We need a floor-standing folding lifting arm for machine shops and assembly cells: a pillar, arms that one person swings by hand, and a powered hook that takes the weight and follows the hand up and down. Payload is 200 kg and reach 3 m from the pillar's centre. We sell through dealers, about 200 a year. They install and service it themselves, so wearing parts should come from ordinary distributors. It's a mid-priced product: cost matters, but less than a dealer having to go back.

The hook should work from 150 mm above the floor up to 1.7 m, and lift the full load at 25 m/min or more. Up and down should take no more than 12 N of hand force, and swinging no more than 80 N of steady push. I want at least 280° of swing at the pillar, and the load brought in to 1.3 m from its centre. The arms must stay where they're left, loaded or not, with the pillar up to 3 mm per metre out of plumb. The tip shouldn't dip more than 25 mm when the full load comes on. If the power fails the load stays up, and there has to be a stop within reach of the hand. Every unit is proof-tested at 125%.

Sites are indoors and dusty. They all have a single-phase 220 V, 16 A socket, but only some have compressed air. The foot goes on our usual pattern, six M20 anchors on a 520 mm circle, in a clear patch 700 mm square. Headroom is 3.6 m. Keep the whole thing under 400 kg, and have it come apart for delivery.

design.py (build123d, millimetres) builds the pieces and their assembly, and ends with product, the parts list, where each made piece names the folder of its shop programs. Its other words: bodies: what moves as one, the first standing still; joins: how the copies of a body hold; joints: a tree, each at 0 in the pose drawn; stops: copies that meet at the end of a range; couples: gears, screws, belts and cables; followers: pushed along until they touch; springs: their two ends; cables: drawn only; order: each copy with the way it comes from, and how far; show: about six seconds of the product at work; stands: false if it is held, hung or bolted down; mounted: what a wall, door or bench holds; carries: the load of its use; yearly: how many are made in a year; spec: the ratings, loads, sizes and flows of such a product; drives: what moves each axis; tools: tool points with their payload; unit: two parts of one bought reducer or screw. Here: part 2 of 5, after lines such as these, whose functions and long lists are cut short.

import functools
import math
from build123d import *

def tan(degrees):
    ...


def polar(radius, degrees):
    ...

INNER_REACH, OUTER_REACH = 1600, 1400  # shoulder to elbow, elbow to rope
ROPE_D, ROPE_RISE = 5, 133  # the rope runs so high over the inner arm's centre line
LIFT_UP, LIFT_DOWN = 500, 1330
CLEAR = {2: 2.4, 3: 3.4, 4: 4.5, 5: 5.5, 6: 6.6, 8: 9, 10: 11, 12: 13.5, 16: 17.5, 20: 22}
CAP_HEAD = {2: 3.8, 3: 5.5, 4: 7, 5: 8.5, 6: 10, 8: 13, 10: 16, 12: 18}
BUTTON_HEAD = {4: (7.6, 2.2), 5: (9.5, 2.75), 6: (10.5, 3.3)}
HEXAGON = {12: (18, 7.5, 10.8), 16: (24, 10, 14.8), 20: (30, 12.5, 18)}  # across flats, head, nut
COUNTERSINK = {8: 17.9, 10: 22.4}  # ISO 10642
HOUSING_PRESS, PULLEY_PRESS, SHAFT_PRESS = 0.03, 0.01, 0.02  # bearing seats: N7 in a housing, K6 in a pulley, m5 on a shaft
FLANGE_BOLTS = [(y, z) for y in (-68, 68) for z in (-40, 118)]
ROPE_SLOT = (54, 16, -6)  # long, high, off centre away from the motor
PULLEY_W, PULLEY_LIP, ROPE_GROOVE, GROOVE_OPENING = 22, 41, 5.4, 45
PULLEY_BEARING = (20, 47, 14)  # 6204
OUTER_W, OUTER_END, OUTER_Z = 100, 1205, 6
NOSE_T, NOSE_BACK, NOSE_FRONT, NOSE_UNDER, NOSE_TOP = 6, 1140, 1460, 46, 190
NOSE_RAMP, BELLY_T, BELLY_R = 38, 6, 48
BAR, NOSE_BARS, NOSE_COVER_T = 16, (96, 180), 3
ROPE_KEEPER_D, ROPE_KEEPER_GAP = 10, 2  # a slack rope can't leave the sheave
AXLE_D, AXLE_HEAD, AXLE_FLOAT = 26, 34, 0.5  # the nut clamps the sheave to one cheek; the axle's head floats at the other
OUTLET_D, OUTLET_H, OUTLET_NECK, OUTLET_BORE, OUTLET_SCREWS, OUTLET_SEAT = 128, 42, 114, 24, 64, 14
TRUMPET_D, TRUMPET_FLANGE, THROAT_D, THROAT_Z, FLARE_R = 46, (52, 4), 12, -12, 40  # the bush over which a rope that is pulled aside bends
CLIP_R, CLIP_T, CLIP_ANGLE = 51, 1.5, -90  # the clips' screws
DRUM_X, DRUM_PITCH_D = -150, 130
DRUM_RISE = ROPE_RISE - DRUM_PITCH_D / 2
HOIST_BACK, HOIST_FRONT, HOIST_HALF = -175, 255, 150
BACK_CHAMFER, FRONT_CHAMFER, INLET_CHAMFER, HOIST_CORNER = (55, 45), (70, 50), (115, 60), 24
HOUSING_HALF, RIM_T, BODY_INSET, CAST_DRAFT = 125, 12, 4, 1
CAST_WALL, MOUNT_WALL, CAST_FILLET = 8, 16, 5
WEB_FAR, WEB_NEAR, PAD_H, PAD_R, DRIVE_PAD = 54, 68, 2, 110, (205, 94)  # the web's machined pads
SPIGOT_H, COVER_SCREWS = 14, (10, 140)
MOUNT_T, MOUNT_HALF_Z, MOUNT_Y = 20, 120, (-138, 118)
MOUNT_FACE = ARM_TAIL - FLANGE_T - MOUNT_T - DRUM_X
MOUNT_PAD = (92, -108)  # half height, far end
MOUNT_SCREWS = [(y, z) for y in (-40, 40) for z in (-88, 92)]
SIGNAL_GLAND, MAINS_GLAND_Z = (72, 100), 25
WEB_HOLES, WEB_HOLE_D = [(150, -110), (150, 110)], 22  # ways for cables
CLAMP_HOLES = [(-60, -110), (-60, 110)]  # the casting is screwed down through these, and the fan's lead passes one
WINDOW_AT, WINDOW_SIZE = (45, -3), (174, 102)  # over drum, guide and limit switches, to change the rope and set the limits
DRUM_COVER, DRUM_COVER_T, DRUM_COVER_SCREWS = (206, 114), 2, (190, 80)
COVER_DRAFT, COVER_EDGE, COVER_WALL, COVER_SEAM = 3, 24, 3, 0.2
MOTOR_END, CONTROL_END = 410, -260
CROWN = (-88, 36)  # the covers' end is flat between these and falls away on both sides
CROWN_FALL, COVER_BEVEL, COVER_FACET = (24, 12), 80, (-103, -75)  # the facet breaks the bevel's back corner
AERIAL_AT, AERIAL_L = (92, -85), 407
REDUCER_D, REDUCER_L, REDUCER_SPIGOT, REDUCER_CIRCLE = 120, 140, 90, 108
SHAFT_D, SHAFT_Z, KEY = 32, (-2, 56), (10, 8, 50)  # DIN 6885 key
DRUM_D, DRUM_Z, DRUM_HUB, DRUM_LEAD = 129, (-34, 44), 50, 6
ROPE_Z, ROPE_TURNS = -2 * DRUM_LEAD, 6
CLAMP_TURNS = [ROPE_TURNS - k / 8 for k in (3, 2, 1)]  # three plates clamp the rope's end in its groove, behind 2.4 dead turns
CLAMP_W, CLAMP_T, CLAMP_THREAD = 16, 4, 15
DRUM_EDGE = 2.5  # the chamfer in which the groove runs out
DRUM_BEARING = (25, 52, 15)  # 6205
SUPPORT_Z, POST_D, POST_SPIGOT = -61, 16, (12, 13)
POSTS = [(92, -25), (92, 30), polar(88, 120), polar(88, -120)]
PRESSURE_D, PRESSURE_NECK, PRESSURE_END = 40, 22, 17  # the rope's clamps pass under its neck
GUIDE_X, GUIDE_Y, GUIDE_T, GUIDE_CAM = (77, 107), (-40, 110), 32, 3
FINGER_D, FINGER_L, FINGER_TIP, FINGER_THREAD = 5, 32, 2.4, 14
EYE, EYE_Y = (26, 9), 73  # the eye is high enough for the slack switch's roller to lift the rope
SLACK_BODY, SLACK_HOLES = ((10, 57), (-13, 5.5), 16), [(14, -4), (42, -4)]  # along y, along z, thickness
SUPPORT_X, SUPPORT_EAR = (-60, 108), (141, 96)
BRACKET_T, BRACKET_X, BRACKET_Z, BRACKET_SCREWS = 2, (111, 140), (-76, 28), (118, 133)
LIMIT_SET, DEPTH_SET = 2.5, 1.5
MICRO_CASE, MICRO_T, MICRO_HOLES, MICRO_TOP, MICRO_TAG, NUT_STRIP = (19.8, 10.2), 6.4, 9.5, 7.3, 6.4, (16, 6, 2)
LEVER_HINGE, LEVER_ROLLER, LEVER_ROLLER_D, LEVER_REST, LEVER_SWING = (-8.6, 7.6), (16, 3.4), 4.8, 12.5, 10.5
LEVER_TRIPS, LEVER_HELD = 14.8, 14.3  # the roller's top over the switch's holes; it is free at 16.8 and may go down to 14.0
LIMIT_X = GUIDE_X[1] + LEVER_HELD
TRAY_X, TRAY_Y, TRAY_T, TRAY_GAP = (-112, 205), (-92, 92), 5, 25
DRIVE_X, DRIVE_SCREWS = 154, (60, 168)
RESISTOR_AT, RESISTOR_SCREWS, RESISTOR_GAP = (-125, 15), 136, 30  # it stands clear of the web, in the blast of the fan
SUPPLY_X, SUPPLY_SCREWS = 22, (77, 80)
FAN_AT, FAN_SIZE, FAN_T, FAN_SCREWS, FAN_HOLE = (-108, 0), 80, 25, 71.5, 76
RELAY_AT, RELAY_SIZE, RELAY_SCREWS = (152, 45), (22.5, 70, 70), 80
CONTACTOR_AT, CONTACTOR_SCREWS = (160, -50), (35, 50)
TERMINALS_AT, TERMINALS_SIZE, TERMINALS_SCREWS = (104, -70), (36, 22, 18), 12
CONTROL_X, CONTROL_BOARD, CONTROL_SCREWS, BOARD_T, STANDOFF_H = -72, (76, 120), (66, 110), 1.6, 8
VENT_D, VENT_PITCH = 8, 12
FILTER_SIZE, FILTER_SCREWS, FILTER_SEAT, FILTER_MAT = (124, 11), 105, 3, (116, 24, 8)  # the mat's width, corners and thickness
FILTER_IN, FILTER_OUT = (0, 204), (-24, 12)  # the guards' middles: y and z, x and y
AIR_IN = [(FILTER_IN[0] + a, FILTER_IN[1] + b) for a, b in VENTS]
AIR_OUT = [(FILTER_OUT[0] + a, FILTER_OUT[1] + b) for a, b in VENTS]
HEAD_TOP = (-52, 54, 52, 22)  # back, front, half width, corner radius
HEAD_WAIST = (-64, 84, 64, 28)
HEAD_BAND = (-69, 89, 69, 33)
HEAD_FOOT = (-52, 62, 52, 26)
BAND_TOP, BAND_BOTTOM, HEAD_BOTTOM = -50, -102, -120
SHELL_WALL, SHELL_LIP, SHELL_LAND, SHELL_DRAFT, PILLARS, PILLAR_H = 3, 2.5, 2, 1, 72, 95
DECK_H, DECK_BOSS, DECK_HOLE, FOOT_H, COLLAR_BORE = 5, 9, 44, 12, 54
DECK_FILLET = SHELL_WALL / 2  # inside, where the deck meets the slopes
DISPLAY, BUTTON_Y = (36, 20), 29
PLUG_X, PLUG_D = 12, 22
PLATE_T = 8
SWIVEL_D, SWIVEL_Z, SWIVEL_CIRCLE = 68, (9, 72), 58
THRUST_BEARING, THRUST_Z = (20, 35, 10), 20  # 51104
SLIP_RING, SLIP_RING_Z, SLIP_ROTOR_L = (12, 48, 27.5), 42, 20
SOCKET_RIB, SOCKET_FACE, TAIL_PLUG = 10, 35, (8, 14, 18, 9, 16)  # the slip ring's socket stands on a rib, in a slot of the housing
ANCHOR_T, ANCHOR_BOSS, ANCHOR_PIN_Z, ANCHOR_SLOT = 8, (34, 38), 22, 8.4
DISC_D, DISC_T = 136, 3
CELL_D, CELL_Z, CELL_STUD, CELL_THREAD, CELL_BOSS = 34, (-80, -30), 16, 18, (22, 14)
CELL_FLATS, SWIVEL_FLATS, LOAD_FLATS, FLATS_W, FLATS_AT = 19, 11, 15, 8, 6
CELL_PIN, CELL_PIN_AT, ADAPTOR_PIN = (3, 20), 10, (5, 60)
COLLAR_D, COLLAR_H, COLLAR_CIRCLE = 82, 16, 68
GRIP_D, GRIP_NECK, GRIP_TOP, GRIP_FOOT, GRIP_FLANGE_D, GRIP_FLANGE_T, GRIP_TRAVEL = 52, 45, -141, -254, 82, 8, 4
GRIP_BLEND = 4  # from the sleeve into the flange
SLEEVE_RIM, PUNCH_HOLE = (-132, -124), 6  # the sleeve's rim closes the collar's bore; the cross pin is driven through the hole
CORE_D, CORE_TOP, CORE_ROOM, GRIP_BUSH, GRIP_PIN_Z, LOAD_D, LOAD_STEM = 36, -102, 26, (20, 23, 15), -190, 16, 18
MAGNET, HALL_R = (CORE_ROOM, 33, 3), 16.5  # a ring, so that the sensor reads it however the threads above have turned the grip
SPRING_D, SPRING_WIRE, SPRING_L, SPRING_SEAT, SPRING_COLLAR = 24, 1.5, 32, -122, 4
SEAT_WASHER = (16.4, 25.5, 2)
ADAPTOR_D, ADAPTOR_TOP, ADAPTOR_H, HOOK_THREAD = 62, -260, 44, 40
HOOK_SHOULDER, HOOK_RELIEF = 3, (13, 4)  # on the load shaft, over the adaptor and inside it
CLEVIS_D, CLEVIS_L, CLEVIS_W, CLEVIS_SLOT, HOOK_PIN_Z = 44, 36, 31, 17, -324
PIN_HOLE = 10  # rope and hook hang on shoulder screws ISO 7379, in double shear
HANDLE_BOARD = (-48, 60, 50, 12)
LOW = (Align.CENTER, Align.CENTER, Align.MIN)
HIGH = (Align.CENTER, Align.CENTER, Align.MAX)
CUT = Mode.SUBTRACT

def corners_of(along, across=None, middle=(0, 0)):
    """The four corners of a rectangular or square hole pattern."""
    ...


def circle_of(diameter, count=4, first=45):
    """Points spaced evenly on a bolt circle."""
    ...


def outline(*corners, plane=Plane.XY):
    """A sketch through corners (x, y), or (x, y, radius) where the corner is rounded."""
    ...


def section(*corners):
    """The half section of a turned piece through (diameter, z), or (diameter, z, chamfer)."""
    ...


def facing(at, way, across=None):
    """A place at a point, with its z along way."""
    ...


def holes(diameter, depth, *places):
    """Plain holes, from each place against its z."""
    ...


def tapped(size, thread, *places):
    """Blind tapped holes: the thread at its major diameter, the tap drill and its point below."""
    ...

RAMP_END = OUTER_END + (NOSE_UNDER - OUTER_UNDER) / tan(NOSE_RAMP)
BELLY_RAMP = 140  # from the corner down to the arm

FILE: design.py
def make_nose_belly():
    """From the rope's line, with the flat part's underside at z = 0."""
    corner, front = RAMP_END - OUTER_REACH, NOSE_FRONT - OUTER_REACH
    (run, drop), (back, up) = polar(BELLY_RAMP, NOSE_RAMP), polar(BELLY_T, 90 + NOSE_RAMP)
    with BuildPart() as belly:
        extrude(outline((corner - run, -drop), (corner, 0, BELLY_R), (front, 0), (front, BELLY_T), (corner - BELLY_T * tan(NOSE_RAMP / 2), BELLY_T, BELLY_R + BELLY_T),
                        (corner - run + back, up - drop), plane=Plane.XZ), OUTER_W / 2, both=True)
        Hole(OUTLET_BORE / 2)
        with Locations(*corners_of(OUTLET_SCREWS)):
            Hole(6 / 2)  # M6
    return belly.part


def make_nose_bar():
    with BuildPart() as bar:
        Box(BAR, OUTER_W, BAR)
        add(holes(6, BAR, facing((BAR / 2, 0, 0), (1, 0, 0))), mode=CUT)  # M6
    return bar.part


def make_rope_keeper():
    with BuildPart() as keeper:
        Cylinder(ROPE_KEEPER_D / 2, OUTER_W)
    return keeper.part


def make_nose_cover():
    with BuildPart() as cover:
        with BuildSketch():
            with Locations((0, NOSE_UNDER)):
                RectangleRounded(OUTER_W + 2 * NOSE_T, NOSE_TOP - NOSE_UNDER, 3, align=(Align.CENTER, Align.MIN))
            with Locations(*[(0, z) for z in NOSE_BARS]):
                Circle(CLEAR[6] / 2, mode=CUT)
        extrude(amount=NOSE_COVER_T)
    return cover.part


AXLE_STEP, AXLE_L = OUTER_W / 2 + NOSE_T + AXLE_FLOAT - PULLEY_BEARING[2] / 2, OUTER_W + 2 * NOSE_T - 1


def make_sheave_axle():
    seat = PULLEY_BEARING[0] - 0.02
    with BuildPart() as axle:  # M12 at its end
        revolve(section((0, 6), (0, -AXLE_L - 21), (12, -AXLE_L - 21, 1.2), (12, -AXLE_L - 3), (9.5, -AXLE_L - 3), (9.5, -AXLE_L), (seat, -AXLE_L, 1), (seat, -AXLE_STEP),
                        (AXLE_D, -AXLE_STEP, 0.5), (AXLE_D, 0), (AXLE_HEAD, 0), (AXLE_HEAD, 6, 1.5)), Axis.Z)
    return axle.part


SPACER_STEP = (OUTER_W - PULLEY_BEARING[2]) / 2


def make_sheave_spacer():
    bore, end = PULLEY_BEARING[0] + 0.1, SPACER_STEP + NOSE_T - 1
    with BuildPart() as spacer:  # its spigot stands in the cheek
        revolve(section((bore, 0, 0.5), (AXLE_D, 0), (AXLE_HEAD, 8), (AXLE_HEAD, SPACER_STEP, 0.5), (AXLE_D, SPACER_STEP), (AXLE_D, end, 0.5), (bore, end, 0.5)), Axis.Z)
    return spacer.part


def make_outlet_ring():
    nest, deep = TRUMPET_FLANGE[0] + 0.5, TRUMPET_FLANGE[1]
    with BuildPart() as ring:  # the coil's first turn is clipped to its underside
        revolve(section((nest, 0), (nest, -deep), (TRUMPET_D, -deep, 0.5), (TRUMPET_D, -OUTLET_H, 1), (OUTLET_D, -OUTLET_H, 1.5), (OUTLET_D, -9, 1), (OUTLET_NECK, -9), (OUTLET_NECK, 0, 0.5)), Axis.Z)
        with Locations(*[facing((x, y, -OUTLET_H), (0, 0, -1)) for x, y in corners_of(OUTLET_SCREWS)]):
            CounterBoreHole(CLEAR[6] / 2, 11 / 2, OUTLET_H - OUTLET_SEAT)
        add(tapped(3, 7, facing((-CLIP_R, 0, -OUTLET_H), (0, 0, -1))), mode=CUT)
    return ring.part


FLARE_END = THROAT_D / 2 + FLARE_R - math.sqrt(FLARE_R ** 2 - (OUTLET_H + THROAT_Z) ** 2)  # the radius of the trumpet's mouth


def make_outlet_bush():
    """Its flange is trapped between the outlet ring and the belly."""
    body, flange, deep, throat = TRUMPET_D / 2 - 0.1, TRUMPET_FLANGE[0] / 2, TRUMPET_FLANGE[1], THROAT_D / 2
    with BuildPart() as bush:
        with BuildSketch(Plane.XZ):
            with BuildLine():
                Polyline((throat, THROAT_Z), (throat, -2), (throat + 2, 0), (flange, 0), (flange, -deep), (body, -deep), (body, -OUTLET_H), (FLARE_END, -OUTLET_H))
                TangentArc((throat, THROAT_Z), (FLARE_END, -OUTLET_H), tangent=(0, -1))
            make_face()
        revolve(axis=Axis.Z)
    return bush.part


# ================================================================ hoist
def hoist_corners(low_back):
    """The hoist's eight-sided cross section, anticlockwise."""
    (bx, by), (fx, fy), (lx, ly) = BACK_CHAMFER, FRONT_CHAMFER, low_back
    return [(HOIST_BACK, ly - HOIST_HALF), (HOIST_BACK + lx, -HOIST_HALF), (HOIST_FRONT - fx, -HOIST_HALF), (HOIST_FRONT, fy - HOIST_HALF),
            (HOIST_FRONT, HOIST_HALF - fy), (HOIST_FRONT - fx, HOIST_HALF), (HOIST_BACK + bx, HOIST_HALF), (HOIST_BACK, HOIST_HALF - by)]


def hoist_outline(inset, z, low_back=BACK_CHAMFER, front=None):
    """That section at z, set in by inset, with round corners; front sets that side in further."""
    with BuildSketch() as sketch:
        Polygon(*hoist_corners(low_back), align=None)
        if inset:
            offset(amount=-inset, kind=Kind.INTERSECTION)
        if front:
            split(bisect_by=Plane.YZ.offset(front), keep=Keep.BOTTOM)
        fillet(sketch.vertices(), HOIST_CORNER)
    return Pos(0, 0, z) * sketch.sketch


def drafted(sketch, rise, draft=CAST_DRAFT):
    """A sketch drawn up or down by rise, narrowing as it goes."""
    face = sketch.face()
    with BuildPart() as part:
        extrude(face if face.normal_at().Z * rise > 0 else -face, abs(rise), taper=draft)
    return part.part


def pad_outline(z, fan=False):
    with BuildSketch(Plane.XY.offset(z)) as pad:
        Circle(PAD_R)
        RectangleRounded(DRIVE_PAD[0], 2 * DRIVE_PAD[1], 10, align=(Align.MIN, Align.CENTER))
        if fan:
            with Locations(FAN_AT):
                RectangleRounded(FAN_SIZE + 2, FAN_SIZE + 2, 6)
    return pad.sketch


RIM_Z = HOUSING_HALF - RIM_T
NEAR_SPIGOT = COVER_WALL + SPIGOT_H * tan(COVER_DRAFT) + 0.15  # insets of the spigots that the covers go over
FAR_SPIGOT = BODY_INSET + (RIM_Z + HOUSING_HALF) * tan(CAST_DRAFT) + 1.6


def motor_room():
    with BuildPart() as room:
        add(drafted(hoist_outline(NEAR_SPIGOT + CAST_WALL, HOUSING_HALF + 20, INLET_CHAMFER, MOUNT_FACE - MOUNT_WALL), WEB_NEAR - PAD_H - HOUSING_HALF - 20, 2))
        fillet(room.edges().group_by(Axis.Z)[0], CAST_FILLET)
    return room.part


def housing_shape(stock=0):
    """The housing without its holes; with stock on the faces that are machined, it is the casting. It parts at its rim."""
    top, bottom = HOUSING_HALF + SPIGOT_H + stock, -HOUSING_HALF - stock
    near_floor, far_floor, inner = WEB_NEAR - PAD_H, WEB_FAR + PAD_H, MOUNT_FACE - MOUNT_WALL
    rim = HOUSING_HALF + stock
    with BuildPart() as far_room:
        add(drafted(hoist_outline(FAR_SPIGOT + CAST_WALL - 2.5, -HOUSING_HALF - 5, INLET_CHAMFER), far_floor + HOUSING_HALF + 5))
        fillet(far_room.edges().group_by(Axis.Z)[-1], CAST_FILLET)
    with BuildSketch(Plane.XY.offset(rim)) as pad:  # for the mount plate
        with Locations((inner - 8, 0)):
            Rectangle(MOUNT_WALL + 8 + (stock and stock + 2), 2 * MOUNT_PAD[0], align=(Align.MIN, Align.CENTER))
    with BuildPart() as housing:
        add(drafted(hoist_outline(BODY_INSET, RIM_Z, INLET_CHAMFER), bottom - RIM_Z))
        add(drafted(hoist_outline(0, rim), RIM_Z - rim))
        if stock:
            add(drafted(pad.sketch, MOUNT_PAD[1] - rim))
            add(drafted(hoist_outline(NEAR_SPIGOT - stock - 0.3, rim), top - rim))
        else:
            add(drafted(hoist_outline(NEAR_SPIGOT, rim), SPIGOT_H, 0))
            split(bisect_by=Plane.XY.offset(bottom + SPIGOT_H), keep=Keep.TOP)
            add(drafted(hoist_outline(FAR_SPIGOT, bottom, INLET_CHAMFER), SPIGOT_H, 0))
            lean = (rim - MOUNT_PAD[1]) * tan(CAST_DRAFT)
            extrude(outline((-MOUNT_PAD[0], rim), (lean - MOUNT_PAD[0], MOUNT_PAD[1]), (MOUNT_PAD[0] - lean, MOUNT_PAD[1]), (MOUNT_PAD[0], rim), plane=Plane.YZ.offset(inner)), MOUNT_WALL, dir=(1, 0, 0))
        add([motor_room(), far_room.part], mode=CUT)
        add(drafted(pad_outline(near_floor, fan=True), PAD_H + stock, 5))
        add(drafted(pad_outline(far_floor), -PAD_H - stock, 5))
    return housing.part


def cover_screws(rim, way, inset):
    """Where a cover's four screws bear, square to its leaning wall."""
    z, (across, along) = rim + way * (SPIGOT_H - 6), polar(1, COVER_DRAFT)
    y = HOIST_HALF - inset - (SPIGOT_H - 6) * tan(COVER_DRAFT)
    return [facing((x, side * y, z), (0, side * across, way * along)) for side in (1, -1) for x in COVER_SCREWS]


def on_body(corner, normal, z, across=None):
    """A place on a drafted outer face of the housing, which passes through corner of the full outline."""
    inset, way = BODY_INSET + (RIM_Z - z) * tan(CAST_DRAFT), Vector(normal).normalized()
    return facing(Vector(*corner, z) - way * inset, way - Vector(0, 0, tan(CAST_DRAFT)), across)


CONTROL_RIM, CONTROL_INSET = SPIGOT_H - HOUSING_HALF, FAR_SPIGOT - NEAR_SPIGOT
MOTOR_COVER_SCREWS = cover_screws(HOUSING_HALF, 1, 0)
CONTROL_COVER_SCREWS = cover_screws(CONTROL_RIM, -1, CONTROL_INSET)
MAINS_GLAND = on_body((HOIST_BACK + INLET_CHAMFER[0] / 2, INLET_CHAMFER[1] / 2 - HOIST_HALF), (-INLET_CHAMFER[1], -INLET_CHAMFER[0]), MAINS_GLAND_Z)
AERIAL = on_body((AERIAL_AT[0], HOIST_HALF), (0, 1), AERIAL_AT[1])
WINDOW = on_body((WINDOW_AT[0], HOIST_HALF), (0, 1), WINDOW_AT[1], (1, 0, 0))
WINDOW_SCREWS = [WINDOW * Pos(x, y, 0) for x, y in corners_of(*DRUM_COVER_SCREWS)]
DRIVE_HOLES = corners_of(*DRIVE_SCREWS, (DRIVE_X, 0))
RESISTOR_HOLES = [(RESISTOR_AT[0], RESISTOR_AT[1] + side * RESISTOR_SCREWS / 2) for side in (-1, 1)]
FAN_HOLES = corners_of(FAN_SCREWS, middle=FAN_AT)
REDUCER_HOLES = circle_of(REDUCER_CIRCLE)
EARTH_AT, ROPE_EXIT, ROPE_PORT = (108, -70), (DRUM_PITCH_D / 2, ROPE_SLOT[2]), 40


def window_outline():
    with BuildSketch(Plane.XZ.offset(-HOIST_HALF)) as window:
        with Locations(WINDOW_AT):
            RectangleRounded(*WINDOW_SIZE, 12)
    return window.sketch


def make_hoist_housing():
    web = lambda points: [(x, y, WEB_NEAR) for x, y in points]
    side = lambda points: [facing((MOUNT_FACE, y, z), (1, 0, 0)) for y, z in points]
    through = WEB_NEAR - WEB_FAR
    with BuildPart() as housing:
        add(housing_shape())
        add(holes(REDUCER_SPIGOT, through, *web([(0, 0)])), mode=CUT)
        chamfer(housing.edges().filter_by(GeomType.CIRCLE).filter_by(lambda e: abs(e.radius - REDUCER_SPIGOT / 2) < 0.01).sort_by(Axis.Z)[-1], 1)
        for points, d in ((REDUCER_HOLES + CLAMP_HOLES, CLEAR[8]), (POSTS, POST_SPIGOT[0]), (WEB_HOLES, WEB_HOLE_D), ([FAN_AT], FAN_HOLE), (FAN_HOLES, 4), (DRIVE_HOLES + RESISTOR_HOLES + [EARTH_AT], 5)):  # M4, M5
            add(holes(d, through, *web(points)), mode=CUT)
        add(holes(10, 26, *side(MOUNT_SCREWS)), mode=CUT)  # M10
        add(holes(12, 26, *side([SIGNAL_GLAND])), mode=CUT)
        add(holes(ROPE_PORT, 26, *side([ROPE_EXIT])), mode=CUT)
        add(holes(4, 16, *MOTOR_COVER_SCREWS, *CONTROL_COVER_SCREWS, *WINDOW_SCREWS), mode=CUT)  # M4
        extrude(window_outline(), 22, mode=CUT)
        add(holes(20, 22, MAINS_GLAND * Pos(0, 0, 1)), mode=CUT)  # M20 x 1.5
        add(holes(16, 18, AERIAL * Pos(0, 0, 1)), mode=CUT)  # M16 x 1.5
    return housing.part


def make_drum_cover():
    with BuildPart() as cover:
        with BuildSketch():
            RectangleRounded(*DRUM_COVER, 10)
            with Locations(*corners_of(*DRUM_COVER_SCREWS)):
                Circle(CLEAR[4] / 2, mode=CUT)
        extrude(amount=DRUM_COVER_T)
    return cover.part


def cover_shape(rim, end, inset, low_back, wall=0):
    """A cover as a solid, or with wall its inside: drafted sides, a crowned end, a bevel and a facet below, all edges rounded. It runs 40 past its rim."""
    way, corners = math.copysign(1, end - rim), [Vector(*c, rim) for c in hoist_corners(low_back)]
    outward = [(b - a).cross(Vector(0, 0, 1)).normalized() for a, b in zip(corners, corners[1:] + corners[:1])]
    facets = [(a - out * inset, out + Vector(0, 0, way * tan(COVER_DRAFT))) for a, out in zip(corners, outward)]
    facets += [((0, 0, rim - way * 40), (0, 0, -way)),
               ((0, 0, end), (0, 0, way)),
               ((CROWN[0], 0, end), (-tan(CROWN_FALL[0]), 0, way)),
               ((CROWN[1], 0, end), (tan(CROWN_FALL[1]), 0, way)),
               ((0, COVER_BEVEL - HOIST_HALF, end), (0.12, -1.3, way)),
               ((*COVER_FACET, end), (-0.8, -1.8, way))]
    with BuildPart() as shape:
        Box(1000, 1000, 1000)
        for point, normal in facets:
            split(bisect_by=Plane(point, z_dir=normal).offset(-COVER_EDGE), keep=Keep.BOTTOM)
        offset(amount=COVER_EDGE - wall, kind=Kind.ARC)
    return shape.part


MOTOR_COVER = (HOUSING_HALF, MOTOR_END, 0, BACK_CHAMFER)
CONTROL_COVER = (CONTROL_RIM, CONTROL_END, CONTROL_INSET, INLET_CHAMFER)
AIR_INLETS = [facing((HOIST_FRONT - (z - HOUSING_HALF) * tan(COVER_DRAFT), y, z), (1, 0, tan(COVER_DRAFT))) for y, z in AIR_IN]  # toward the arm
AIR_OUTLETS = [facing((x, y, CONTROL_END), (0, 0, -1)) for x, y in AIR_OUT]
FILTERS = [facing((HOIST_FRONT - (FILTER_IN[1] - HOUSING_HALF) * tan(COVER_DRAFT), *FILTER_IN), (1, 0, tan(COVER_DRAFT)), (0, 1, 0)),
           facing((*FILTER_OUT, CONTROL_END), (0, 0, -1), (1, 0, 0))]


def make_motor_cover():
    with BuildPart() as cover:
        add(cover_shape(*MOTOR_COVER))
        add(cover_shape(*MOTOR_COVER, COVER_WALL), mode=CUT)
        split(bisect_by=Plane.XY.offset(HOUSING_HALF + COVER_SEAM), keep=Keep.TOP)
        add(holes(CLEAR[4], 6, *[place * Pos(0, 0, 1) for place in MOTOR_COVER_SCREWS]), mode=CUT)
        add(holes(VENT_D, 6, *[place * Pos(0, 0, 1) for place in AIR_INLETS]), mode=CUT)
        add(holes(CLEAR[4], 6, *[FILTERS[0] * Pos(x, y, 1) for x, y in corners_of(FILTER_SCREWS)]), mode=CUT)
    return cover.part


def make_control_cover():
    with BuildPart() as cover:
        add(cover_shape(*CONTROL_COVER))
        add(cover_shape(*CONTROL_COVER, COVER_WALL), mode=CUT)
        split(bisect_by=Plane.XY.offset(CONTROL_RIM - COVER_SEAM), keep=Keep.BOTTOM)
        add(holes(CLEAR[4], 6, *[place * Pos(0, 0, 1) for place in CONTROL_COVER_SCREWS]), mode=CUT)
        add(holes(VENT_D, 6, *[place * Pos(0, 0, 1) for place in AIR_OUTLETS]), mode=CUT)
        add(holes(CLEAR[4], 6, *[FILTERS[1] * Pos(x, y, 1) for x, y in corners_of(FILTER_SCREWS)]), mode=CUT)
    return cover.part


MOUNT_TAPS = [(z - DRUM_RISE, -y) for y, z in FLANGE_BOLTS]


def make_mount_plate():
    """Its x is the hoist's y, its y the hoist's z."""
    with BuildPart() as plate:
        extrude(outline(*[(y, z, 10) for y, z in corners_of(MOUNT_Y[1] - MOUNT_Y[0], 2 * MOUNT_HALF_Z, (sum(MOUNT_Y) / 2, 0))]), MOUNT_T)
        with BuildSketch():
            with Locations(ROPE_EXIT):
                SlotOverall(*ROPE_SLOT[:2], rotation=90)
        extrude(amount=MOUNT_T, mode=CUT)
        with Locations(*[(y, z, MOUNT_T) for y, z in MOUNT_SCREWS]):
            CounterBoreHole(CLEAR[10] / 2, 18 / 2, 11)
        with Locations(*MOUNT_TAPS):
            Hole(12 / 2)  # M12
        with Locations(SIGNAL_GLAND):
            Hole(16 / 2)  # M16 x 1.5
    return plate.part


GROOVE_R = (DRUM_PITCH_D - ROPE_D + ROPE_GROOVE) / 2  # to the centre of the groove's round
ROPE_CLAMPS = [facing((*polar(DRUM_PITCH_D / 2, 90 + 360 * turns), ROPE_Z + DRUM_LEAD * turns), (*polar(1, 90 + 360 * turns), 0), (0, 0, 1)) for turns in CLAMP_TURNS]  # on the rope's centre line
CLAMP_TAPS = [place * Pos(DRUM_LEAD, 0, (DRUM_D - DRUM_PITCH_D) / 2) for place in ROPE_CLAMPS]  # in the next groove


def make_drum():
    """The rope leaves at the top, at ROPE_Z, and its turns lie toward the motor."""
    low, high = DRUM_Z
    with BuildPart() as turn:
        with BuildLine():
            path = Helix(DRUM_LEAD, DRUM_LEAD, GROOVE_R)
        with BuildSketch(Plane.XZ):
            with Locations((GROOVE_R, 0)):
                Circle(ROPE_GROOVE / 2)
        sweep(path=path, is_frenet=True)
    with BuildPart() as drum:
        revolve(section((SHAFT_D, low, 1), (DRUM_D, low, DRUM_EDGE), (DRUM_D, high, DRUM_EDGE), (DRUM_HUB, high), (DRUM_HUB, SHAFT_Z[1], 1), (SHAFT_D, SHAFT_Z[1], 1)), Axis.Z)
        for k in range(round(low / DRUM_LEAD) - 1, round(high / DRUM_LEAD) + 1):
            add(Location((0, 0, k * DRUM_LEAD), (0, 0, 90)) * turn.part, mode=CUT)
        with Locations((0, 0, low)):
            Box(SHAFT_D / 2 + 3.3, KEY[0], SHAFT_Z[1] - low, align=(Align.MIN, Align.CENTER, Align.MIN), mode=CUT)
        add(tapped(6, CLAMP_THREAD, *CLAMP_TAPS), mode=CUT)
    return drum.part


JOURNAL_END = SUPPORT_Z - DRUM_BEARING[2]


def make_drum_journal():
    spigot, seat, face = SHAFT_D - 0.03, DRUM_BEARING[0], DRUM_Z[0]
    with BuildPart() as journal:
        revolve(section((13, JOURNAL_END), (seat, JOURNAL_END, 1), (seat, SUPPORT_Z), (31, SUPPORT_Z), (31, face - 6), (50, face - 6, 1), (50, face, 0.5), (spigot, face),
                        (spigot, SHAFT_Z[0] - 4, 1), (13, SHAFT_Z[0] - 4)), Axis.Z)
    return journal.part


POST_L = WEB_FAR - SUPPORT_Z


def make_post():
    """Its spigots stand in reamed holes of the web and the support plate."""
    spigot, long = POST_SPIGOT[0] - 0.02, POST_SPIGOT[1]
    with BuildPart() as post:
        revolve(section((0, -long), (spigot, -long, 0.5), (spigot, 0), (POST_D, 0, 0.3), (POST_D, POST_L, 0.3), (spigot, POST_L), (spigot, POST_L + long, 0.5), (0, POST_L + long)), Axis.Z)
        add(tapped(8, 20, Location((0, 0, POST_L + long)), Location((0, 0, -long), (180, 0, 0))), mode=CUT)
    return post.part


def make_pressure_roller():
    bore, step, end = POST_D + 0.3, PRESSURE_END - SUPPORT_Z - 0.5, POST_L - 1
    with BuildPart() as roller:
        revolve(section((bore, 0, 0.5), (PRESSURE_D, 0, 0.5), (PRESSURE_D, step, 1), (PRESSURE_NECK, step), (PRESSURE_NECK, end, 0.5), (bore, end, 0.5)), Axis.Z)
    return roller.part


FINGER_Z = -DRUM_LEAD / 4  # a quarter turn on from where the rope leaves
GUIDE_SLOT = (POST_D + 1.4, POST_D + 0.2)  # for the first post, so that neither heat nor a tolerance binds the guide


def make_rope_guide():
    (back, front), (low, high), half = GUIDE_X, GUIDE_Y, GUIDE_T / 2
    with BuildPart() as guide:
        with BuildSketch():
            add(outline((back, low, 5), (front, low, 5), (front, high, 5), (back, high, 5)))
            with Locations(POSTS[1]):
                Circle(GUIDE_SLOT[1] / 2, mode=CUT)
            with Locations(POSTS[0]):
                SlotOverall(*GUIDE_SLOT, rotation=90, mode=CUT)
        extrude(amount=half, both=True)
        for side in (-1, 1):  # the cams for the limit switches
            split(bisect_by=Plane((front - GUIDE_CAM, 0, side * half), z_dir=(1, 0, side)), keep=Keep.BOTTOM)
        with BuildSketch(Plane.YZ.offset(back)):
            with Locations((EYE_Y, 0)):
                SlotOverall(*EYE)
        extrude(amount=front - back, mode=CUT)
        add(holes(FINGER_D - 0.06, front - back, facing((front, 0, FINGER_Z), (1, 0, 0))), mode=CUT)
        add(holes(6, FINGER_THREAD, facing((front, 0, FINGER_Z), (1, 0, 0))), mode=CUT)  # M6: a set screw backs the finger and sets its depth
        add(tapped(3, 11, *[facing((front, y, z), (1, 0, 0)) for y, z in SLACK_HOLES]), mode=CUT)
    return guide.part


def make_guide_finger():
    """Its round tip, at z = 0, runs in the drum's empty groove."""
    with BuildPart() as finger:
        revolve(outline((0, 0), (FINGER_D / 2, 0, FINGER_TIP), (FINGER_D / 2, FINGER_L), (0, FINGER_L), plane=Plane.XZ), Axis.Z)
    return finger.part


BRACKET_HOLES = [(SUPPORT_Z - DRUM_BEARING[2] / 2, x) for x in BRACKET_SCREWS]
GUIDE_RANGE = [lift * DRUM_LEAD / (math.pi * DRUM_PITCH_D) for lift in (-LIFT_UP, LIFT_DOWN)]
# As a switch trips, its roller stands so far beyond the switch's middle, and so far outside the guide's face
TRIP_REACH = LEVER_HINGE[0] + math.sqrt(math.hypot(*LEVER_ROLLER) ** 2 - (LEVER_TRIPS - LEVER_ROLLER_D / 2 - LEVER_HINGE[1]) ** 2)
TRIP_LEAD = math.sqrt((LEVER_TRIPS - LEVER_HELD) * (LEVER_ROLLER_D - LEVER_TRIPS + LEVER_HELD))
LIMIT_Z = {end: ROPE_Z + travel + side * (GUIDE_T / 2 - GUIDE_CAM + TRIP_LEAD - TRIP_REACH) for end, travel, side in zip(("upper", "lower"), GUIDE_RANGE, (-1, 1))}
LIMIT_AT = [(z, LIMIT_X) for z in LIMIT_Z.values()]
SWITCH_HOLES = [(side * MICRO_HOLES / 2, 0) for side in (-1, 1)]

def make_support_plate():
    """Its ear carries the limit bracket."""
    (back, front), (ear, top) = SUPPORT_X, SUPPORT_EAR
    with BuildPart() as plate:
        with BuildSketch(Plane.XY.offset(JOURNAL_END)):
            add(outline((front, -42, 14), (ear, 70, 14), (ear, top, 3), (back, top, 14), (back, -top, 14)))
            Circle((DRUM_BEARING[1] - HOUSING_PRESS) / 2, mode=CUT)
            with Locations(*POSTS):
                Circle(POST_SPIGOT[0] / 2, mode=CUT)
        extrude(amount=DRUM_BEARING[2])
        chamfer(plate.edges().filter_by(GeomType.CIRCLE).group_by(Axis.Z)[0].sort_by(SortBy.RADIUS)[-1], 0.5)
        add(tapped(4, 10, *[facing((x, top, z), (0, 1, 0)) for z, x in BRACKET_HOLES]), mode=CUT)
    return plate.part


def make_limit_bracket():
    """Its x is the hoist's z, its y the hoist's x."""
    with BuildPart() as bracket:
        with BuildSketch():
            with Locations((BRACKET_Z[0], BRACKET_X[0])):
                RectangleRounded(BRACKET_Z[1] - BRACKET_Z[0], BRACKET_X[1] - BRACKET_X[0], 3, align=Align.MIN)
            with Locations(*BRACKET_HOLES):
                SlotCenterToCenter(2 * DEPTH_SET, CLEAR[4], rotation=90, mode=CUT)
            with Locations(*LIMIT_AT):
                SlotCenterToCenter(MICRO_HOLES + 2 * LIMIT_SET, CLEAR[2], mode=CUT)
        extrude(amount=BRACKET_T)
    return bracket.part


def make_nut_strip():
    with BuildPart() as strip:
        with BuildSketch():
            RectangleRounded(*NUT_STRIP[:2], 1)
            with Locations(*SWITCH_HOLES):
                Circle(2 / 2, mode=CUT)  # M2
        extrude(amount=NUT_STRIP[2])
    return strip.part


SUPPLY_HOLES = corners_of(*SUPPLY_SCREWS, (SUPPLY_X, 0))
RELAY_HOLES = [(RELAY_AT[0], RELAY_AT[1] + side * RELAY_SCREWS / 2) for side in (-1, 1)]
CONTACTOR_HOLES = corners_of(*CONTACTOR_SCREWS, CONTACTOR_AT)[::2]
TERMINALS_HOLES = [(TERMINALS_AT[0] + side * TERMINALS_SCREWS / 2, TERMINALS_AT[1]) for side in (-1, 1)]
CONTROL_HOLES = corners_of(*CONTROL_SCREWS, (CONTROL_X, 0))


def make_tray():
    with BuildPart() as tray:
        with BuildSketch():
            add(outline((TRAY_X[0], 20 + TRAY_Y[0], 6), (TRAY_X[0] + 40, TRAY_Y[0], 6), (TRAY_X[1], TRAY_Y[0], 6), (TRAY_X[1], TRAY_Y[1], 6), (TRAY_X[0], TRAY_Y[1], 6)))
            for points, d in ((POSTS, CLEAR[8]), (SUPPLY_HOLES, CLEAR[3]), (RELAY_HOLES + CONTACTOR_HOLES, 4), (CONTROL_HOLES + TERMINALS_HOLES, 3)):  # M4, M3
                with Locations(*points):
                    Circle(d / 2, mode=CUT)
        extrude(amount=TRAY_T)
    return tray.part


def make_control_board():
    with BuildPart() as board:
        with BuildSketch():
            RectangleRounded(*CONTROL_BOARD, 3)
            with Locations(*corners_of(*CONTROL_SCREWS)):
                Circle(3.2 / 2, mode=CUT)
        extrude(amount=BOARD_T)
    return board.part


# ================================================================ handle
def head_outline(row, z, inset=0):
    back, front, half, corner = row
    with BuildSketch(Plane.XY.offset(z)) as sketch:
        with Locations(((back + front) / 2, 0)):
            RectangleRounded(front - back - 2 * inset, 2 * (half - inset), corner - inset)
    return sketch.sketch


SLOPE_Z = BAND_TOP + SHELL_LAND


def on_slope(low, high):
    """The middle of a face of the upper shell, from its points (x, y) at the band and at the top."""
    rise, out = Vector(high[0] - low[0], high[1] - low[1], -SLOPE_Z), Vector(low[0] - high[0], low[1] - high[1]).normalized()
    return facing(Vector(*low, SLOPE_Z) + rise / 2, out.cross(Vector(0, 0, 1)).cross(rise) * -1)


STOP_BUTTON = on_slope((HEAD_WAIST[1], 0), (HEAD_TOP[1], 0))
SIDE_PLUG = on_slope((PLUG_X, HEAD_WAIST[2]), (PLUG_X, HEAD_TOP[2]))
FRONT_WALL = SHELL_WALL * math.cos(math.atan2(HEAD_WAIST[1] - HEAD_TOP[1], -SLOPE_Z))  # square to the slope
PANEL_Z = (BAND_TOP + BAND_BOTTOM) / 2
PANEL = facing((HEAD_BAND[1] - (PANEL_Z - BAND_BOTTOM) * tan(SHELL_DRAFT), 0, PANEL_Z), (1, 0, tan(SHELL_DRAFT)), (0, 1, 0))
BUTTONS = [PANEL * Pos(side * BUTTON_Y, 0, 0) for side in (-1, 1)]
COLLAR_HOLES, SENSOR_AT = circle_of(COLLAR_CIRCLE, 3, 60), (COLLAR_CIRCLE / 2, 0)


def upper_shell_shape(inset=0):
    with BuildPart() as shape:
        loft([head_outline(HEAD_WAIST, BAND_TOP - (inset and SHELL_LIP), 0.95 * inset), head_outline(HEAD_WAIST, SLOPE_Z, inset), head_outline(HEAD_TOP, 0, inset)], ruled=True)
    return shape.part


def make_upper_shell(drilled=True):
    with BuildPart() as hollow:
        add(upper_shell_shape(SHELL_WALL))
        split(bisect_by=Plane.XY.offset(-SHELL_WALL), keep=Keep.BOTTOM)
        fillet(hollow.edges().group_by(Axis.Z)[-1], DECK_FILLET)
    with BuildPart() as shell:
        add(upper_shell_shape())
        extrude(head_outline(HEAD_WAIST, BAND_TOP, SHELL_WALL / 2), -SHELL_LIP)
        add(hollow.part, mode=CUT)
        with Locations(*[(x, y, -SHELL_WALL) for x, y in corners_of(PILLARS)]):
            Cylinder(DECK_BOSS / 2, DECK_H - SHELL_WALL, align=HIGH)
        add([holes(DECK_HOLE, DECK_H, (0, 0)), holes(CLEAR[4], DECK_H, *corners_of(PILLARS))], mode=CUT)
        if drilled:
            add(holes(16.4, 8, STOP_BUTTON * Pos(0, 0, 1)), mode=CUT)
            add(holes(PLUG_D, 8, SIDE_PLUG * Pos(0, 0, 1)), mode=CUT)  # a spare port for a tool's socket, blanked
    return shell.part


def band_shape(inset=0):
    top = BAND_TOP - inset * 0.85
    with BuildPart() as shape:
        loft([head_outline(HEAD_BAND, BAND_BOTTOM, inset), head_outline(HEAD_BAND, top, inset + (top - BAND_BOTTOM) * tan(SHELL_DRAFT))], ruled=True)
        fillet(shape.edges().group_by(Axis.Z)[-1], 4 - inset)
    return shape.part


def panel_openings():
    """For the display and the two buttons, along x."""
    with BuildPart() as openings:
        with BuildSketch(Plane.YZ.offset(HEAD_BAND[1] - 5)):
            with Locations((0, PANEL_Z)):
                RectangleRounded(DISPLAY[0] + 0.6, DISPLAY[1] + 0.6, 0.5)
                with GridLocations(2 * BUTTON_Y, 0, 2, 1):
                    Circle(12.4 / 2)
        extrude(amount=10)
    return openings.part


def make_band():
    with BuildPart() as band:
        add(band_shape())
        add(band_shape(SHELL_WALL), mode=CUT)
        extrude(head_outline(HEAD_WAIST, BAND_TOP, SHELL_WALL / 2 - 0.2), -SHELL_WALL, mode=CUT)
        add(panel_openings(), mode=CUT)
    return band.part


BOARD_Z, FLOOR_Z = -PILLAR_H - BOARD_T, HEAD_BOTTOM + 2.5
FOOT_Z = BOARD_Z - FOOT_H
SEAT_Z, RIM_INSET = FOOT_Z - 2.5, 1.8


def lower_shell_shape(wall=0):
    foot, land = FLOOR_Z if wall else HEAD_BOTTOM, BAND_BOTTOM - SHELL_LAND + wall / 2
    with BuildPart() as shape:
        loft([head_outline(HEAD_FOOT, foot, wall / 3), head_outline(HEAD_BAND, land, RIM_INSET + wall), head_outline(HEAD_BAND, BAND_BOTTOM + (wall and SHELL_LIP), RIM_INSET + 0.95 * wall)], ruled=True)
        fillet(shape.edges().group_by(Axis.Z)[0], 6 - wall)
    return shape.part


def screw_wells():
    with BuildPart() as wells:
        with BuildSketch(Plane.XY.offset(HEAD_BOTTOM)):
            with Locations(*corners_of(PILLARS)):
                Circle(8.6 / 2)
        extrude(amount=SEAT_Z - HEAD_BOTTOM, taper=SHELL_DRAFT)
    return wells.part


def make_lower_shell():
    with BuildPart() as shell:
        add(lower_shell_shape())
        extrude(head_outline(HEAD_BAND, BAND_BOTTOM, SHELL_WALL + 0.25), SHELL_LIP)
        add(lower_shell_shape(SHELL_WALL), mode=CUT)
        with BuildSketch(Plane.XY.offset(FLOOR_Z - 1)):
            with Locations(*corners_of(PILLARS)):
                Circle(12.6 / 2)
        extrude(amount=FOOT_Z - FLOOR_Z + 1, taper=SHELL_DRAFT)
        add([screw_wells(), holes(CLEAR[4], 3, *[(x, y, FOOT_Z) for x, y in corners_of(PILLARS)])], mode=CUT)
        for points, d in (([(0, 0)], COLLAR_BORE), (COLLAR_HOLES, CLEAR[3]), ([SENSOR_AT], 9)):
            add(holes(d, SHELL_WALL, *[(x, y, FLOOR_Z) for x, y in points]), mode=CUT)
    return shell.part


def make_handle_plate():
    with BuildPart() as plate:
        extrude(head_outline(HEAD_TOP, 0), PLATE_T)
        Hole(16.2 / 2)
        with Locations(*corners_of(PILLARS)):
            Hole(CLEAR[4] / 2)
    return plate.part


def make_handle_board():
    with BuildPart() as board:
        extrude(head_outline(HANDLE_BOARD, 0), BOARD_T)
        Hole(13)
        with Locations(*corners_of(PILLARS)):
            Hole(4.3 / 2)
    return board.part


def make_sensor_collar():
    with BuildPart() as collar:
        revolve(section((COLLAR_BORE, -COLLAR_H, 0.5), (COLLAR_D, -COLLAR_H, 2), (COLLAR_D, 0, 0.5), (COLLAR_BORE, 0, 0.5)), Axis.Z)
        add(tapped(3, 7, *COLLAR_HOLES), mode=CUT)
        with Locations(SENSOR_AT):
            Hole(8 / 2)  # M8 x 1
    return collar.part


SWIVEL_BUSH = (THRUST_BEARING[0], 23, 10)
THRUST_TOP = THRUST_Z + THRUST_BEARING[2]
LEAD_Z, LOCK_Z = SLIP_RING_Z + 6, SLIP_RING_Z + SLIP_RING[2] / 2
TAIL_SOCKET = facing((SOCKET_FACE, 0, LEAD_Z), (1, 0, 0), (0, 0, 1))


def rib_outline(width, x):
    """Round about the slip ring's socket, and open upward."""
    with BuildSketch(Plane.YZ.offset(x)) as rib:
        with Locations((0, LEAD_Z + 20)):
            SlotCenterToCenter(40, width, rotation=90)
    return rib.sketch


def make_swivel_housing():
    (low, high), room, nest = SWIVEL_Z, SLIP_RING[1] + 0.1, THRUST_BEARING[1] + 1
    with BuildPart() as housing:
        revolve(section((SWIVEL_BUSH[1], low, 0.5), (SWIVEL_D, low, 1), (SWIVEL_D, high, 0.5), (room, high, 0.5), (room, THRUST_TOP), (nest, THRUST_TOP), (nest, THRUST_Z), (SWIVEL_BUSH[1], THRUST_Z)), Axis.Z)
        add(tapped(5, 11, *[(x, y, high) for x, y in circle_of(SWIVEL_CIRCLE)]), mode=CUT)
        extrude(rib_outline(SOCKET_RIB + 0.4, room / 2 - 2), 14, mode=CUT)
        add(holes(4, 12, facing((-SWIVEL_D / 2, 0, LOCK_Z), (-1, 0, 0))), mode=CUT)  # M4
    return housing.part


WIRE_BORE, WIRE_Z, WIRE_PORT, SWIVEL_NECK = 7, -14, 6, 14
WIRE_OUTLET = facing((-SWIVEL_NECK / 2, 0, WIRE_Z), (-1, 0, 0))
CELL_PIN_Z, FLATS_Z = (CELL_Z[0] + CELL_PIN_AT, CELL_Z[1] - CELL_PIN_AT), (CELL_Z[0] - FLATS_AT, CELL_Z[1] + FLATS_AT)


def spanner_flats(across, width, z):
    """What is cut from both sides of a shaft."""
    with BuildPart(mode=Mode.PRIVATE) as flats:
        with Locations((0, 0, z)):
            with GridLocations(0, 2 * across, 1, 2):
                Box(2 * across, across, width)
    return flats.part


def cross_hole(diameter, z):
    return holes(diameter, ADAPTOR_D, facing((ADAPTOR_D / 2, 0, z), (1, 0, 0)))


def make_swivel_shaft():
    """M16 x 1.5 through the handle's plate, M12 into the load cell; the handle's wires run down its bore."""
    d, seat, stub, top, cell = THRUST_BEARING[0] - 0.02, THRUST_BEARING[0] + SHAFT_PRESS, SLIP_RING[0] - 0.04, SLIP_RING_Z + SLIP_ROTOR_L, CELL_Z[1]
    with BuildPart() as shaft:
        revolve(section((0, cell - CELL_STUD), (12, cell - CELL_STUD, 1.2), (12, cell - 3), (9.5, cell - 3), (9.5, cell), (SWIVEL_NECK, cell), (SWIVEL_NECK, -9), (16, -8), (16, PLATE_T - 3), (13.7, PLATE_T - 3), (13.7, PLATE_T),
                        (d, PLATE_T), (d, THRUST_TOP - 4), (seat, THRUST_TOP - 3), (seat, THRUST_TOP), (34, THRUST_TOP, 0.3), (34, THRUST_TOP + 5, 1), (stub, THRUST_TOP + 5), (stub, top, 0.5),
                        (WIRE_BORE, top), (WIRE_BORE, WIRE_Z - 3), (0, WIRE_Z - 5)), Axis.Z)
        add(holes(WIRE_PORT, SWIVEL_NECK / 2, WIRE_OUTLET), mode=CUT)
        add([spanner_flats(SWIVEL_FLATS, FLATS_W, FLATS_Z[1]), cross_hole(CELL_PIN[0], CELL_PIN_Z[1])], mode=CUT)
    return shaft.part


ANCHOR_FLOOR = ANCHOR_T + DISC_T


def make_rope_anchor():
    boss, high = ANCHOR_BOSS
    with BuildPart() as anchor:  # a fork for the rope's eye
        revolve(section((0, -2), (SLIP_RING[1], -2, 0.5), (SLIP_RING[1], 0), (SWIVEL_D, 0, 0.5), (SWIVEL_D, ANCHOR_T, 0.5), (boss, ANCHOR_T), (boss, high, 1.5), (0, high)), Axis.Z)
        with Locations(*circle_of(SWIVEL_CIRCLE)):
            Hole(CLEAR[5] / 2)
        with Locations((0, 0, ANCHOR_FLOOR)):
            Box(ANCHOR_SLOT, SWIVEL_D, high, align=LOW, mode=CUT)
            with GridLocations(CLEVIS_W + 10, 0, 2, 1):
                Box(10, SWIVEL_D, high, align=LOW, mode=CUT)
        add(holes(PIN_HOLE, CLEVIS_W, facing((CLEVIS_W / 2, 0, ANCHOR_PIN_Z), (1, 0, 0))), mode=CUT)
    return anchor.part


def make_coil_disc():
    with BuildPart() as disc:
        with BuildSketch():
            Circle(DISC_D / 2)
            Circle(ANCHOR_BOSS[0] / 2 + 0.5, mode=CUT)
            with Locations(*circle_of(SWIVEL_CIRCLE)):
                Circle(CLEAR[5] / 2, mode=CUT)
            with PolarLocations(47, 6):  # windows: the coil's tail goes down through one
                SlotOverall(34, 18, rotation=90, mode=CUT)
            with Locations(polar(CLIP_R, CLIP_ANGLE)):
                Circle(3 / 2, mode=CUT)  # M3
        extrude(amount=DISC_T)
    return disc.part


UPPER_SEAT, LOWER_SEAT = SPRING_SEAT - SPRING_L - SEAT_WASHER[2], ADAPTOR_TOP + SPRING_L + SEAT_WASHER[2]  # the shoulders of the shaft and of the grip's core
CLEVIS_TOP, ADAPTOR_LOCK_Z = ADAPTOR_TOP - ADAPTOR_H, ADAPTOR_TOP - 28


def make_load_shaft():
    """M12 into the load cell, M16 into the hook adaptor; its collar seats the upper spring."""
    d, journal, collar, top, end = LOAD_D - 0.03, GRIP_BUSH[0] - 0.03, CORE_ROOM - 1, CELL_Z[0], ADAPTOR_TOP - HOOK_THREAD
    neck, relief, shoulder, stem = HOOK_RELIEF[0], ADAPTOR_TOP - HOOK_RELIEF[1], ADAPTOR_TOP + HOOK_SHOULDER, SPRING_SEAT + SPRING_COLLAR
    with BuildPart() as shaft:
        revolve(section((0, end), (d, end, 1.5), (d, relief), (neck, relief), (neck, ADAPTOR_TOP), (journal, ADAPTOR_TOP, 0.3), (journal, shoulder), (d, shoulder),
                        (d, LOWER_SEAT), (journal, LOWER_SEAT), (journal, UPPER_SEAT), (d, UPPER_SEAT), (d, SPRING_SEAT), (collar, SPRING_SEAT, 0.3), (collar, stem, 1),
                        (LOAD_STEM, stem), (LOAD_STEM, top, 0.5), (9.5, top), (9.5, top + 3), (12, top + 3), (12, top + CELL_STUD, 1.2), (0, top + CELL_STUD)), Axis.Z)
        add(spanner_flats(LOAD_FLATS, FLATS_W, FLATS_Z[0]), mode=CUT)
        add([cross_hole(CELL_PIN[0], CELL_PIN_Z[0]), cross_hole(4, GRIP_PIN_Z), cross_hole(ADAPTOR_PIN[0], ADAPTOR_LOCK_Z)], mode=CUT)
    return shaft.part


def make_seat_washer():
    bore, outside, thick = SEAT_WASHER
    with BuildPart() as washer:  # slotted, to go on the shaft's neck from the side
        with BuildSketch():
            Circle(outside / 2)
            with Locations((outside / 2, 0)):
                SlotCenterToCenter(outside, bore, mode=CUT)
        extrude(amount=thick)
    return washer.part


SLEEVE_FOOT = GRIP_FOOT + GRIP_FLANGE_T


def make_grip_core():
    bush, nest, floor = GRIP_BUSH[1], MAGNET[1] + 0.1, CORE_TOP - MAGNET[2]
    with BuildPart() as core:
        revolve(section((CORE_ROOM, GRIP_FOOT, 0.5), (GRIP_FLANGE_D, GRIP_FOOT, 1.5), (GRIP_FLANGE_D, SLEEVE_FOOT, 2), (CORE_D, SLEEVE_FOOT), (CORE_D, CORE_TOP, 0.5), (nest, CORE_TOP), (nest, floor), (CORE_ROOM, floor),
                        (CORE_ROOM, UPPER_SEAT), (bush, UPPER_SEAT), (bush, LOWER_SEAT), (CORE_ROOM, LOWER_SEAT)), Axis.Z)
        with BuildSketch(Plane.YZ):
            with Locations((0, GRIP_PIN_Z)):
                SlotCenterToCenter(2 * GRIP_TRAVEL - 0.2, 4.2, rotation=90)  # the cross pin keys the grip and ends its travel
        extrude(amount=CORE_D, both=True, mode=CUT)
    return core.part


def make_grip_sleeve():
    (rim, top), neck, waist = SLEEVE_RIM, GRIP_NECK / 2, SLEEVE_FOOT + GRIP_BLEND + 1
    with BuildPart() as sleeve:
        with BuildSketch(Plane.XZ):
            with BuildLine():
                Polyline((neck, GRIP_TOP), (neck, rim + neck - GRIP_D / 2), (GRIP_D / 2, rim), (GRIP_D / 2, top), (CORE_D / 2, top), (CORE_D / 2, SLEEVE_FOOT),
                         (neck + GRIP_BLEND, SLEEVE_FOOT), (neck + GRIP_BLEND, SLEEVE_FOOT + 1))
                TangentArc((neck, waist), (neck + GRIP_BLEND, SLEEVE_FOOT + 1), tangent=(0, -1))
                ThreePointArc((neck, waist), (GRIP_D / 2, (GRIP_TOP + waist) / 2), (neck, GRIP_TOP))
            make_face()
        revolve(axis=Axis.Z)
        add(cross_hole(PUNCH_HOLE, GRIP_PIN_Z), mode=CUT)
    return sleeve.part


def make_grip_spring():
    with BuildPart() as spring:
        Cylinder(SPRING_D / 2, SPRING_L, align=LOW)
        Hole(SPRING_D / 2 - SPRING_WIRE)
    return spring.part


def make_hook_adaptor():
    end = CLEVIS_TOP - CLEVIS_L
    with BuildPart() as adaptor:  # M16 through
        revolve(section((16, ADAPTOR_TOP), (16, end), (CLEVIS_D, end, 5), (CLEVIS_D, CLEVIS_TOP), (ADAPTOR_D, CLEVIS_TOP, 1.5), (ADAPTOR_D, ADAPTOR_TOP, 1.5)), Axis.Z)
        with Locations((0, 0, end)):
            Box(CLEVIS_SLOT, ADAPTOR_D, CLEVIS_L, align=LOW, mode=CUT)
            with GridLocations(CLEVIS_W + 10, 0, 2, 1):
                Box(10, ADAPTOR_D, CLEVIS_L, align=LOW, mode=CUT)
        add(holes(PIN_HOLE, CLEVIS_W, facing((CLEVIS_W / 2, 0, HOOK_PIN_Z), (1, 0, 0))), mode=CUT)
        add(cross_hole(ADAPTOR_PIN[0], ADAPTOR_LOCK_Z), mode=CUT)
    return adaptor.part


# ================================================================ standard parts
def hexagon(across_flats, low, high):
    """A hexagon with its corners chamfered."""
    edge = min(across_flats * 0.06, (high - low) / 4)
    with BuildPart() as head:
        with BuildSketch(Plane.XY.offset(low)):
            RegularPolygon(across_flats / 2, 6, major_radius=False)
        extrude(amount=high - low)
        revolve(section((0, low), (across_flats * 1.2, low, edge * 1.5), (across_flats * 1.2, high, edge * 1.5), (0, high)), Axis.Z, mode=Mode.INTERSECT)
    return head.part


def key_socket(size, top, depth):
    with BuildPart() as socket:
        with BuildSketch(Plane.XY.offset(top)):
            RegularPolygon(size / 2, 6, major_radius=False)
        extrude(amount=-depth)
    return socket.part


@functools.cache
def make_cap_screw(m, length):
    with BuildPart() as screw:  # ISO 4762
        revolve(section((0, -length), (m, -length, min(0.12 * m, 0.6)), (m, 0), (CAP_HEAD[m], 0), (CAP_HEAD[m], m, 0.1 * m), (0, m)), Axis.Z)
        add(key_socket(0.8 * m, m, 0.55 * m), mode=CUT)
    return screw.part


@functools.cache
def make_button_screw(m, length):
    head, high = BUTTON_HEAD[m]
    with BuildPart() as screw:  # ISO 7380
        revolve(outline((0, -length), (m / 2 - 0.5, -length), (m / 2, 0.5 - length), (m / 2, 0), (head / 2, 0), (head / 2, 0.25 * high), (0.3 * head, high, 0.2 * head), (0, high), plane=Plane.XZ), Axis.Z)
        add(key_socket(0.6 * m, high, 0.6 * high), mode=CUT)
    return screw.part


@functools.cache
def make_set_screw(m, length):
    with BuildPart() as screw:  # ISO 4026
        revolve(section((0, -length), (m, -length, 0.1 * m), (m, 0), (0, 0)), Axis.Z)
        add(key_socket(0.5 * m, 0, 0.5 * m), mode=CUT)
    return screw.part


@functools.cache
def make_bolt(m, length):
    with BuildPart() as bolt:  # ISO 4014 and ISO 4017
        revolve(section((0, -length), (m, -length, 0.6), (m, 0), (0, 0)), Axis.Z)
        add(hexagon(HEXAGON[m][0], 0, HEXAGON[m][1]))
    return bolt.part


@functools.cache
def make_countersunk_screw(m, length):
    head = COUNTERSINK[m]
    with BuildPart() as screw:  # ISO 10642
        revolve(section((0, -length), (m, -length, 0.1 * m), (m, (m - head) / 2), (head, 0), (0, 0)), Axis.Z)
        add(key_socket(0.6 * m, 0, 0.44 * m), mode=CUT)
    return screw.part


SHOULDER_SCREW_D = 10  # shoulder diameter, h8
SHOULDER_SCREW_L = 30  # shoulder length, +0.25 / 0
SHOULDER_SCREW_M = 8  # thread, major diameter
SHOULDER_SCREW_PITCH = 1.25  # thread pitch
SHOULDER_SCREW_B = 13  # thread length below the shoulder, neck included
SHOULDER_SCREW_NECK = 6.25  # neck diameter between thread and shoulder
SHOULDER_SCREW_NECKW = 2.8  # neck length, without thread
SHOULDER_SCREW_RELIEF = 2  # grinding relief under the head, where the shoulder doesn't guide
SHOULDER_SCREW_HEAD = 16  # head diameter
SHOULDER_SCREW_K = 7  # head height
SHOULDER_SCREW_HEX = 5  # hexagon socket, across flats
SHOULDER_SCREW_SOCKET = 4.2  # socket depth


def make_shoulder_screw_screw():
    down = (Align.CENTER, Align.CENTER, Align.MAX)
    with BuildPart() as screw:
        with Locations((0, 0, SHOULDER_SCREW_L + SHOULDER_SCREW_K)):
            Cylinder(SHOULDER_SCREW_HEAD / 2, SHOULDER_SCREW_K, align=down)
        chamfer(screw.edges().group_by(Axis.Z)[-1], 0.04 * SHOULDER_SCREW_HEAD)
        with BuildSketch(Plane.XY.offset(SHOULDER_SCREW_L + SHOULDER_SCREW_K)):
            RegularPolygon(SHOULDER_SCREW_HEX / 2, 6, major_radius=False)
        extrude(amount=-SHOULDER_SCREW_SOCKET, mode=Mode.SUBTRACT)
        with Locations((0, 0, SHOULDER_SCREW_L)):
            Cylinder(0.47 * SHOULDER_SCREW_D, SHOULDER_SCREW_RELIEF, align=down)
        with Locations((0, 0, SHOULDER_SCREW_L - SHOULDER_SCREW_RELIEF)):
            Cylinder(SHOULDER_SCREW_D / 2, SHOULDER_SCREW_L - SHOULDER_SCREW_RELIEF, align=down)  # the ground shoulder
        chamfer(screw.edges().group_by(Axis.Z)[0], 0.03 * SHOULDER_SCREW_D)
        Cylinder(SHOULDER_SCREW_NECK / 2, SHOULDER_SCREW_NECKW, align=down)
        with Locations((0, 0, -SHOULDER_SCREW_NECKW)):
            Cylinder(SHOULDER_SCREW_M / 2, SHOULDER_SCREW_B - SHOULDER_SCREW_NECKW, align=down)  # the thread, at its major diameter
        chamfer(screw.edges().group_by(Axis.Z)[0], 0.6 * SHOULDER_SCREW_PITCH)
    return screw.part


GREASE_NIPPLE_D = 8  # thread, major diameter
GREASE_NIPPLE_DEEP = 5.5  # length of the thread
GREASE_NIPPLE_AF = 9  # hexagon, across flats
GREASE_NIPPLE_BODY = 3  # height of the hexagon
GREASE_NIPPLE_ANGLE = 0  # the head's lean from the thread's axis
GREASE_NIPPLE_Z = 3  # height at which the head's axis leaves the thread's
GREASE_NIPPLE_OUT = 0  # along the head's axis to its foot
GREASE_NIPPLE_HEAD = 6.5  # diameter of the head's bead, which the coupler grips


def make_grease_nipple_nipple():
    lean = math.radians(GREASE_NIPPLE_ANGLE)
    along = (math.sin(lean), 0, math.cos(lean))
    with BuildPart() as nipple:
        Cylinder(GREASE_NIPPLE_D / 2, GREASE_NIPPLE_DEEP, align=(Align.CENTER, Align.CENTER, Align.MAX))
        chamfer(nipple.edges().group_by(Axis.Z)[0], 0.6)
        with BuildSketch():
            RegularPolygon(GREASE_NIPPLE_AF / 2, 6, major_radius=False, rotation=30)  # a flat faces +x
        extrude(amount=GREASE_NIPPLE_BODY)
        with BuildSketch(Plane(origin=(0, 0, GREASE_NIPPLE_Z), x_dir=(along[2], 0, -along[0]), z_dir=(0, -1, 0))):  # half the head
            f = GREASE_NIPPLE_OUT
            Polygon((0, 0), (3, 0), (3, f), (2.45, f + 1.4), (2.45, f + 2.8), (GREASE_NIPPLE_HEAD / 2, f + 3.8), (GREASE_NIPPLE_HEAD / 2, f + 4.9), (1.6, f + 7.5), (0, f + 7.5), align=None)
        revolve(axis=Axis((0, 0, GREASE_NIPPLE_Z), along))
        with Locations(Plane(origin=(0, 0, GREASE_NIPPLE_Z), x_dir=(along[2], 0, -along[0]), z_dir=along).offset(GREASE_NIPPLE_OUT + 7.5)):
            Cylinder(1, 1, mode=Mode.SUBTRACT)
            with Locations((0, 0, -0.9)):
                Sphere(0.9)  # the ball that closes it
        with Locations((0, 0, -GREASE_NIPPLE_DEEP)):
            Cylinder(1.25, GREASE_NIPPLE_DEEP + GREASE_NIPPLE_Z, align=(Align.CENTER, Align.CENTER, Align.MIN), mode=Mode.SUBTRACT)
    return nipple.part


@functools.cache
def make_nut(m, high=None, across_flats=None):
    with BuildPart() as nut:  # ISO 4032; ISO 4035 if it is thin
        add(hexagon(across_flats or HEXAGON[m][0], 0, high or HEXAGON[m][2]))
        Hole(m / 2)
    return nut.part


@functools.cache
def make_ring(bore, outside, length):
    """Washers and spacers."""
    with BuildPart() as ring:
        Cylinder(outside / 2, length, align=LOW)
        Hole(bore / 2)
    return ring.part


def make_bush(bore, outside, length):
    """A wrapped bush is oversize, for a press fit in its nominal bore."""
    return make_ring(bore + 0.03, outside + 0.05, length)
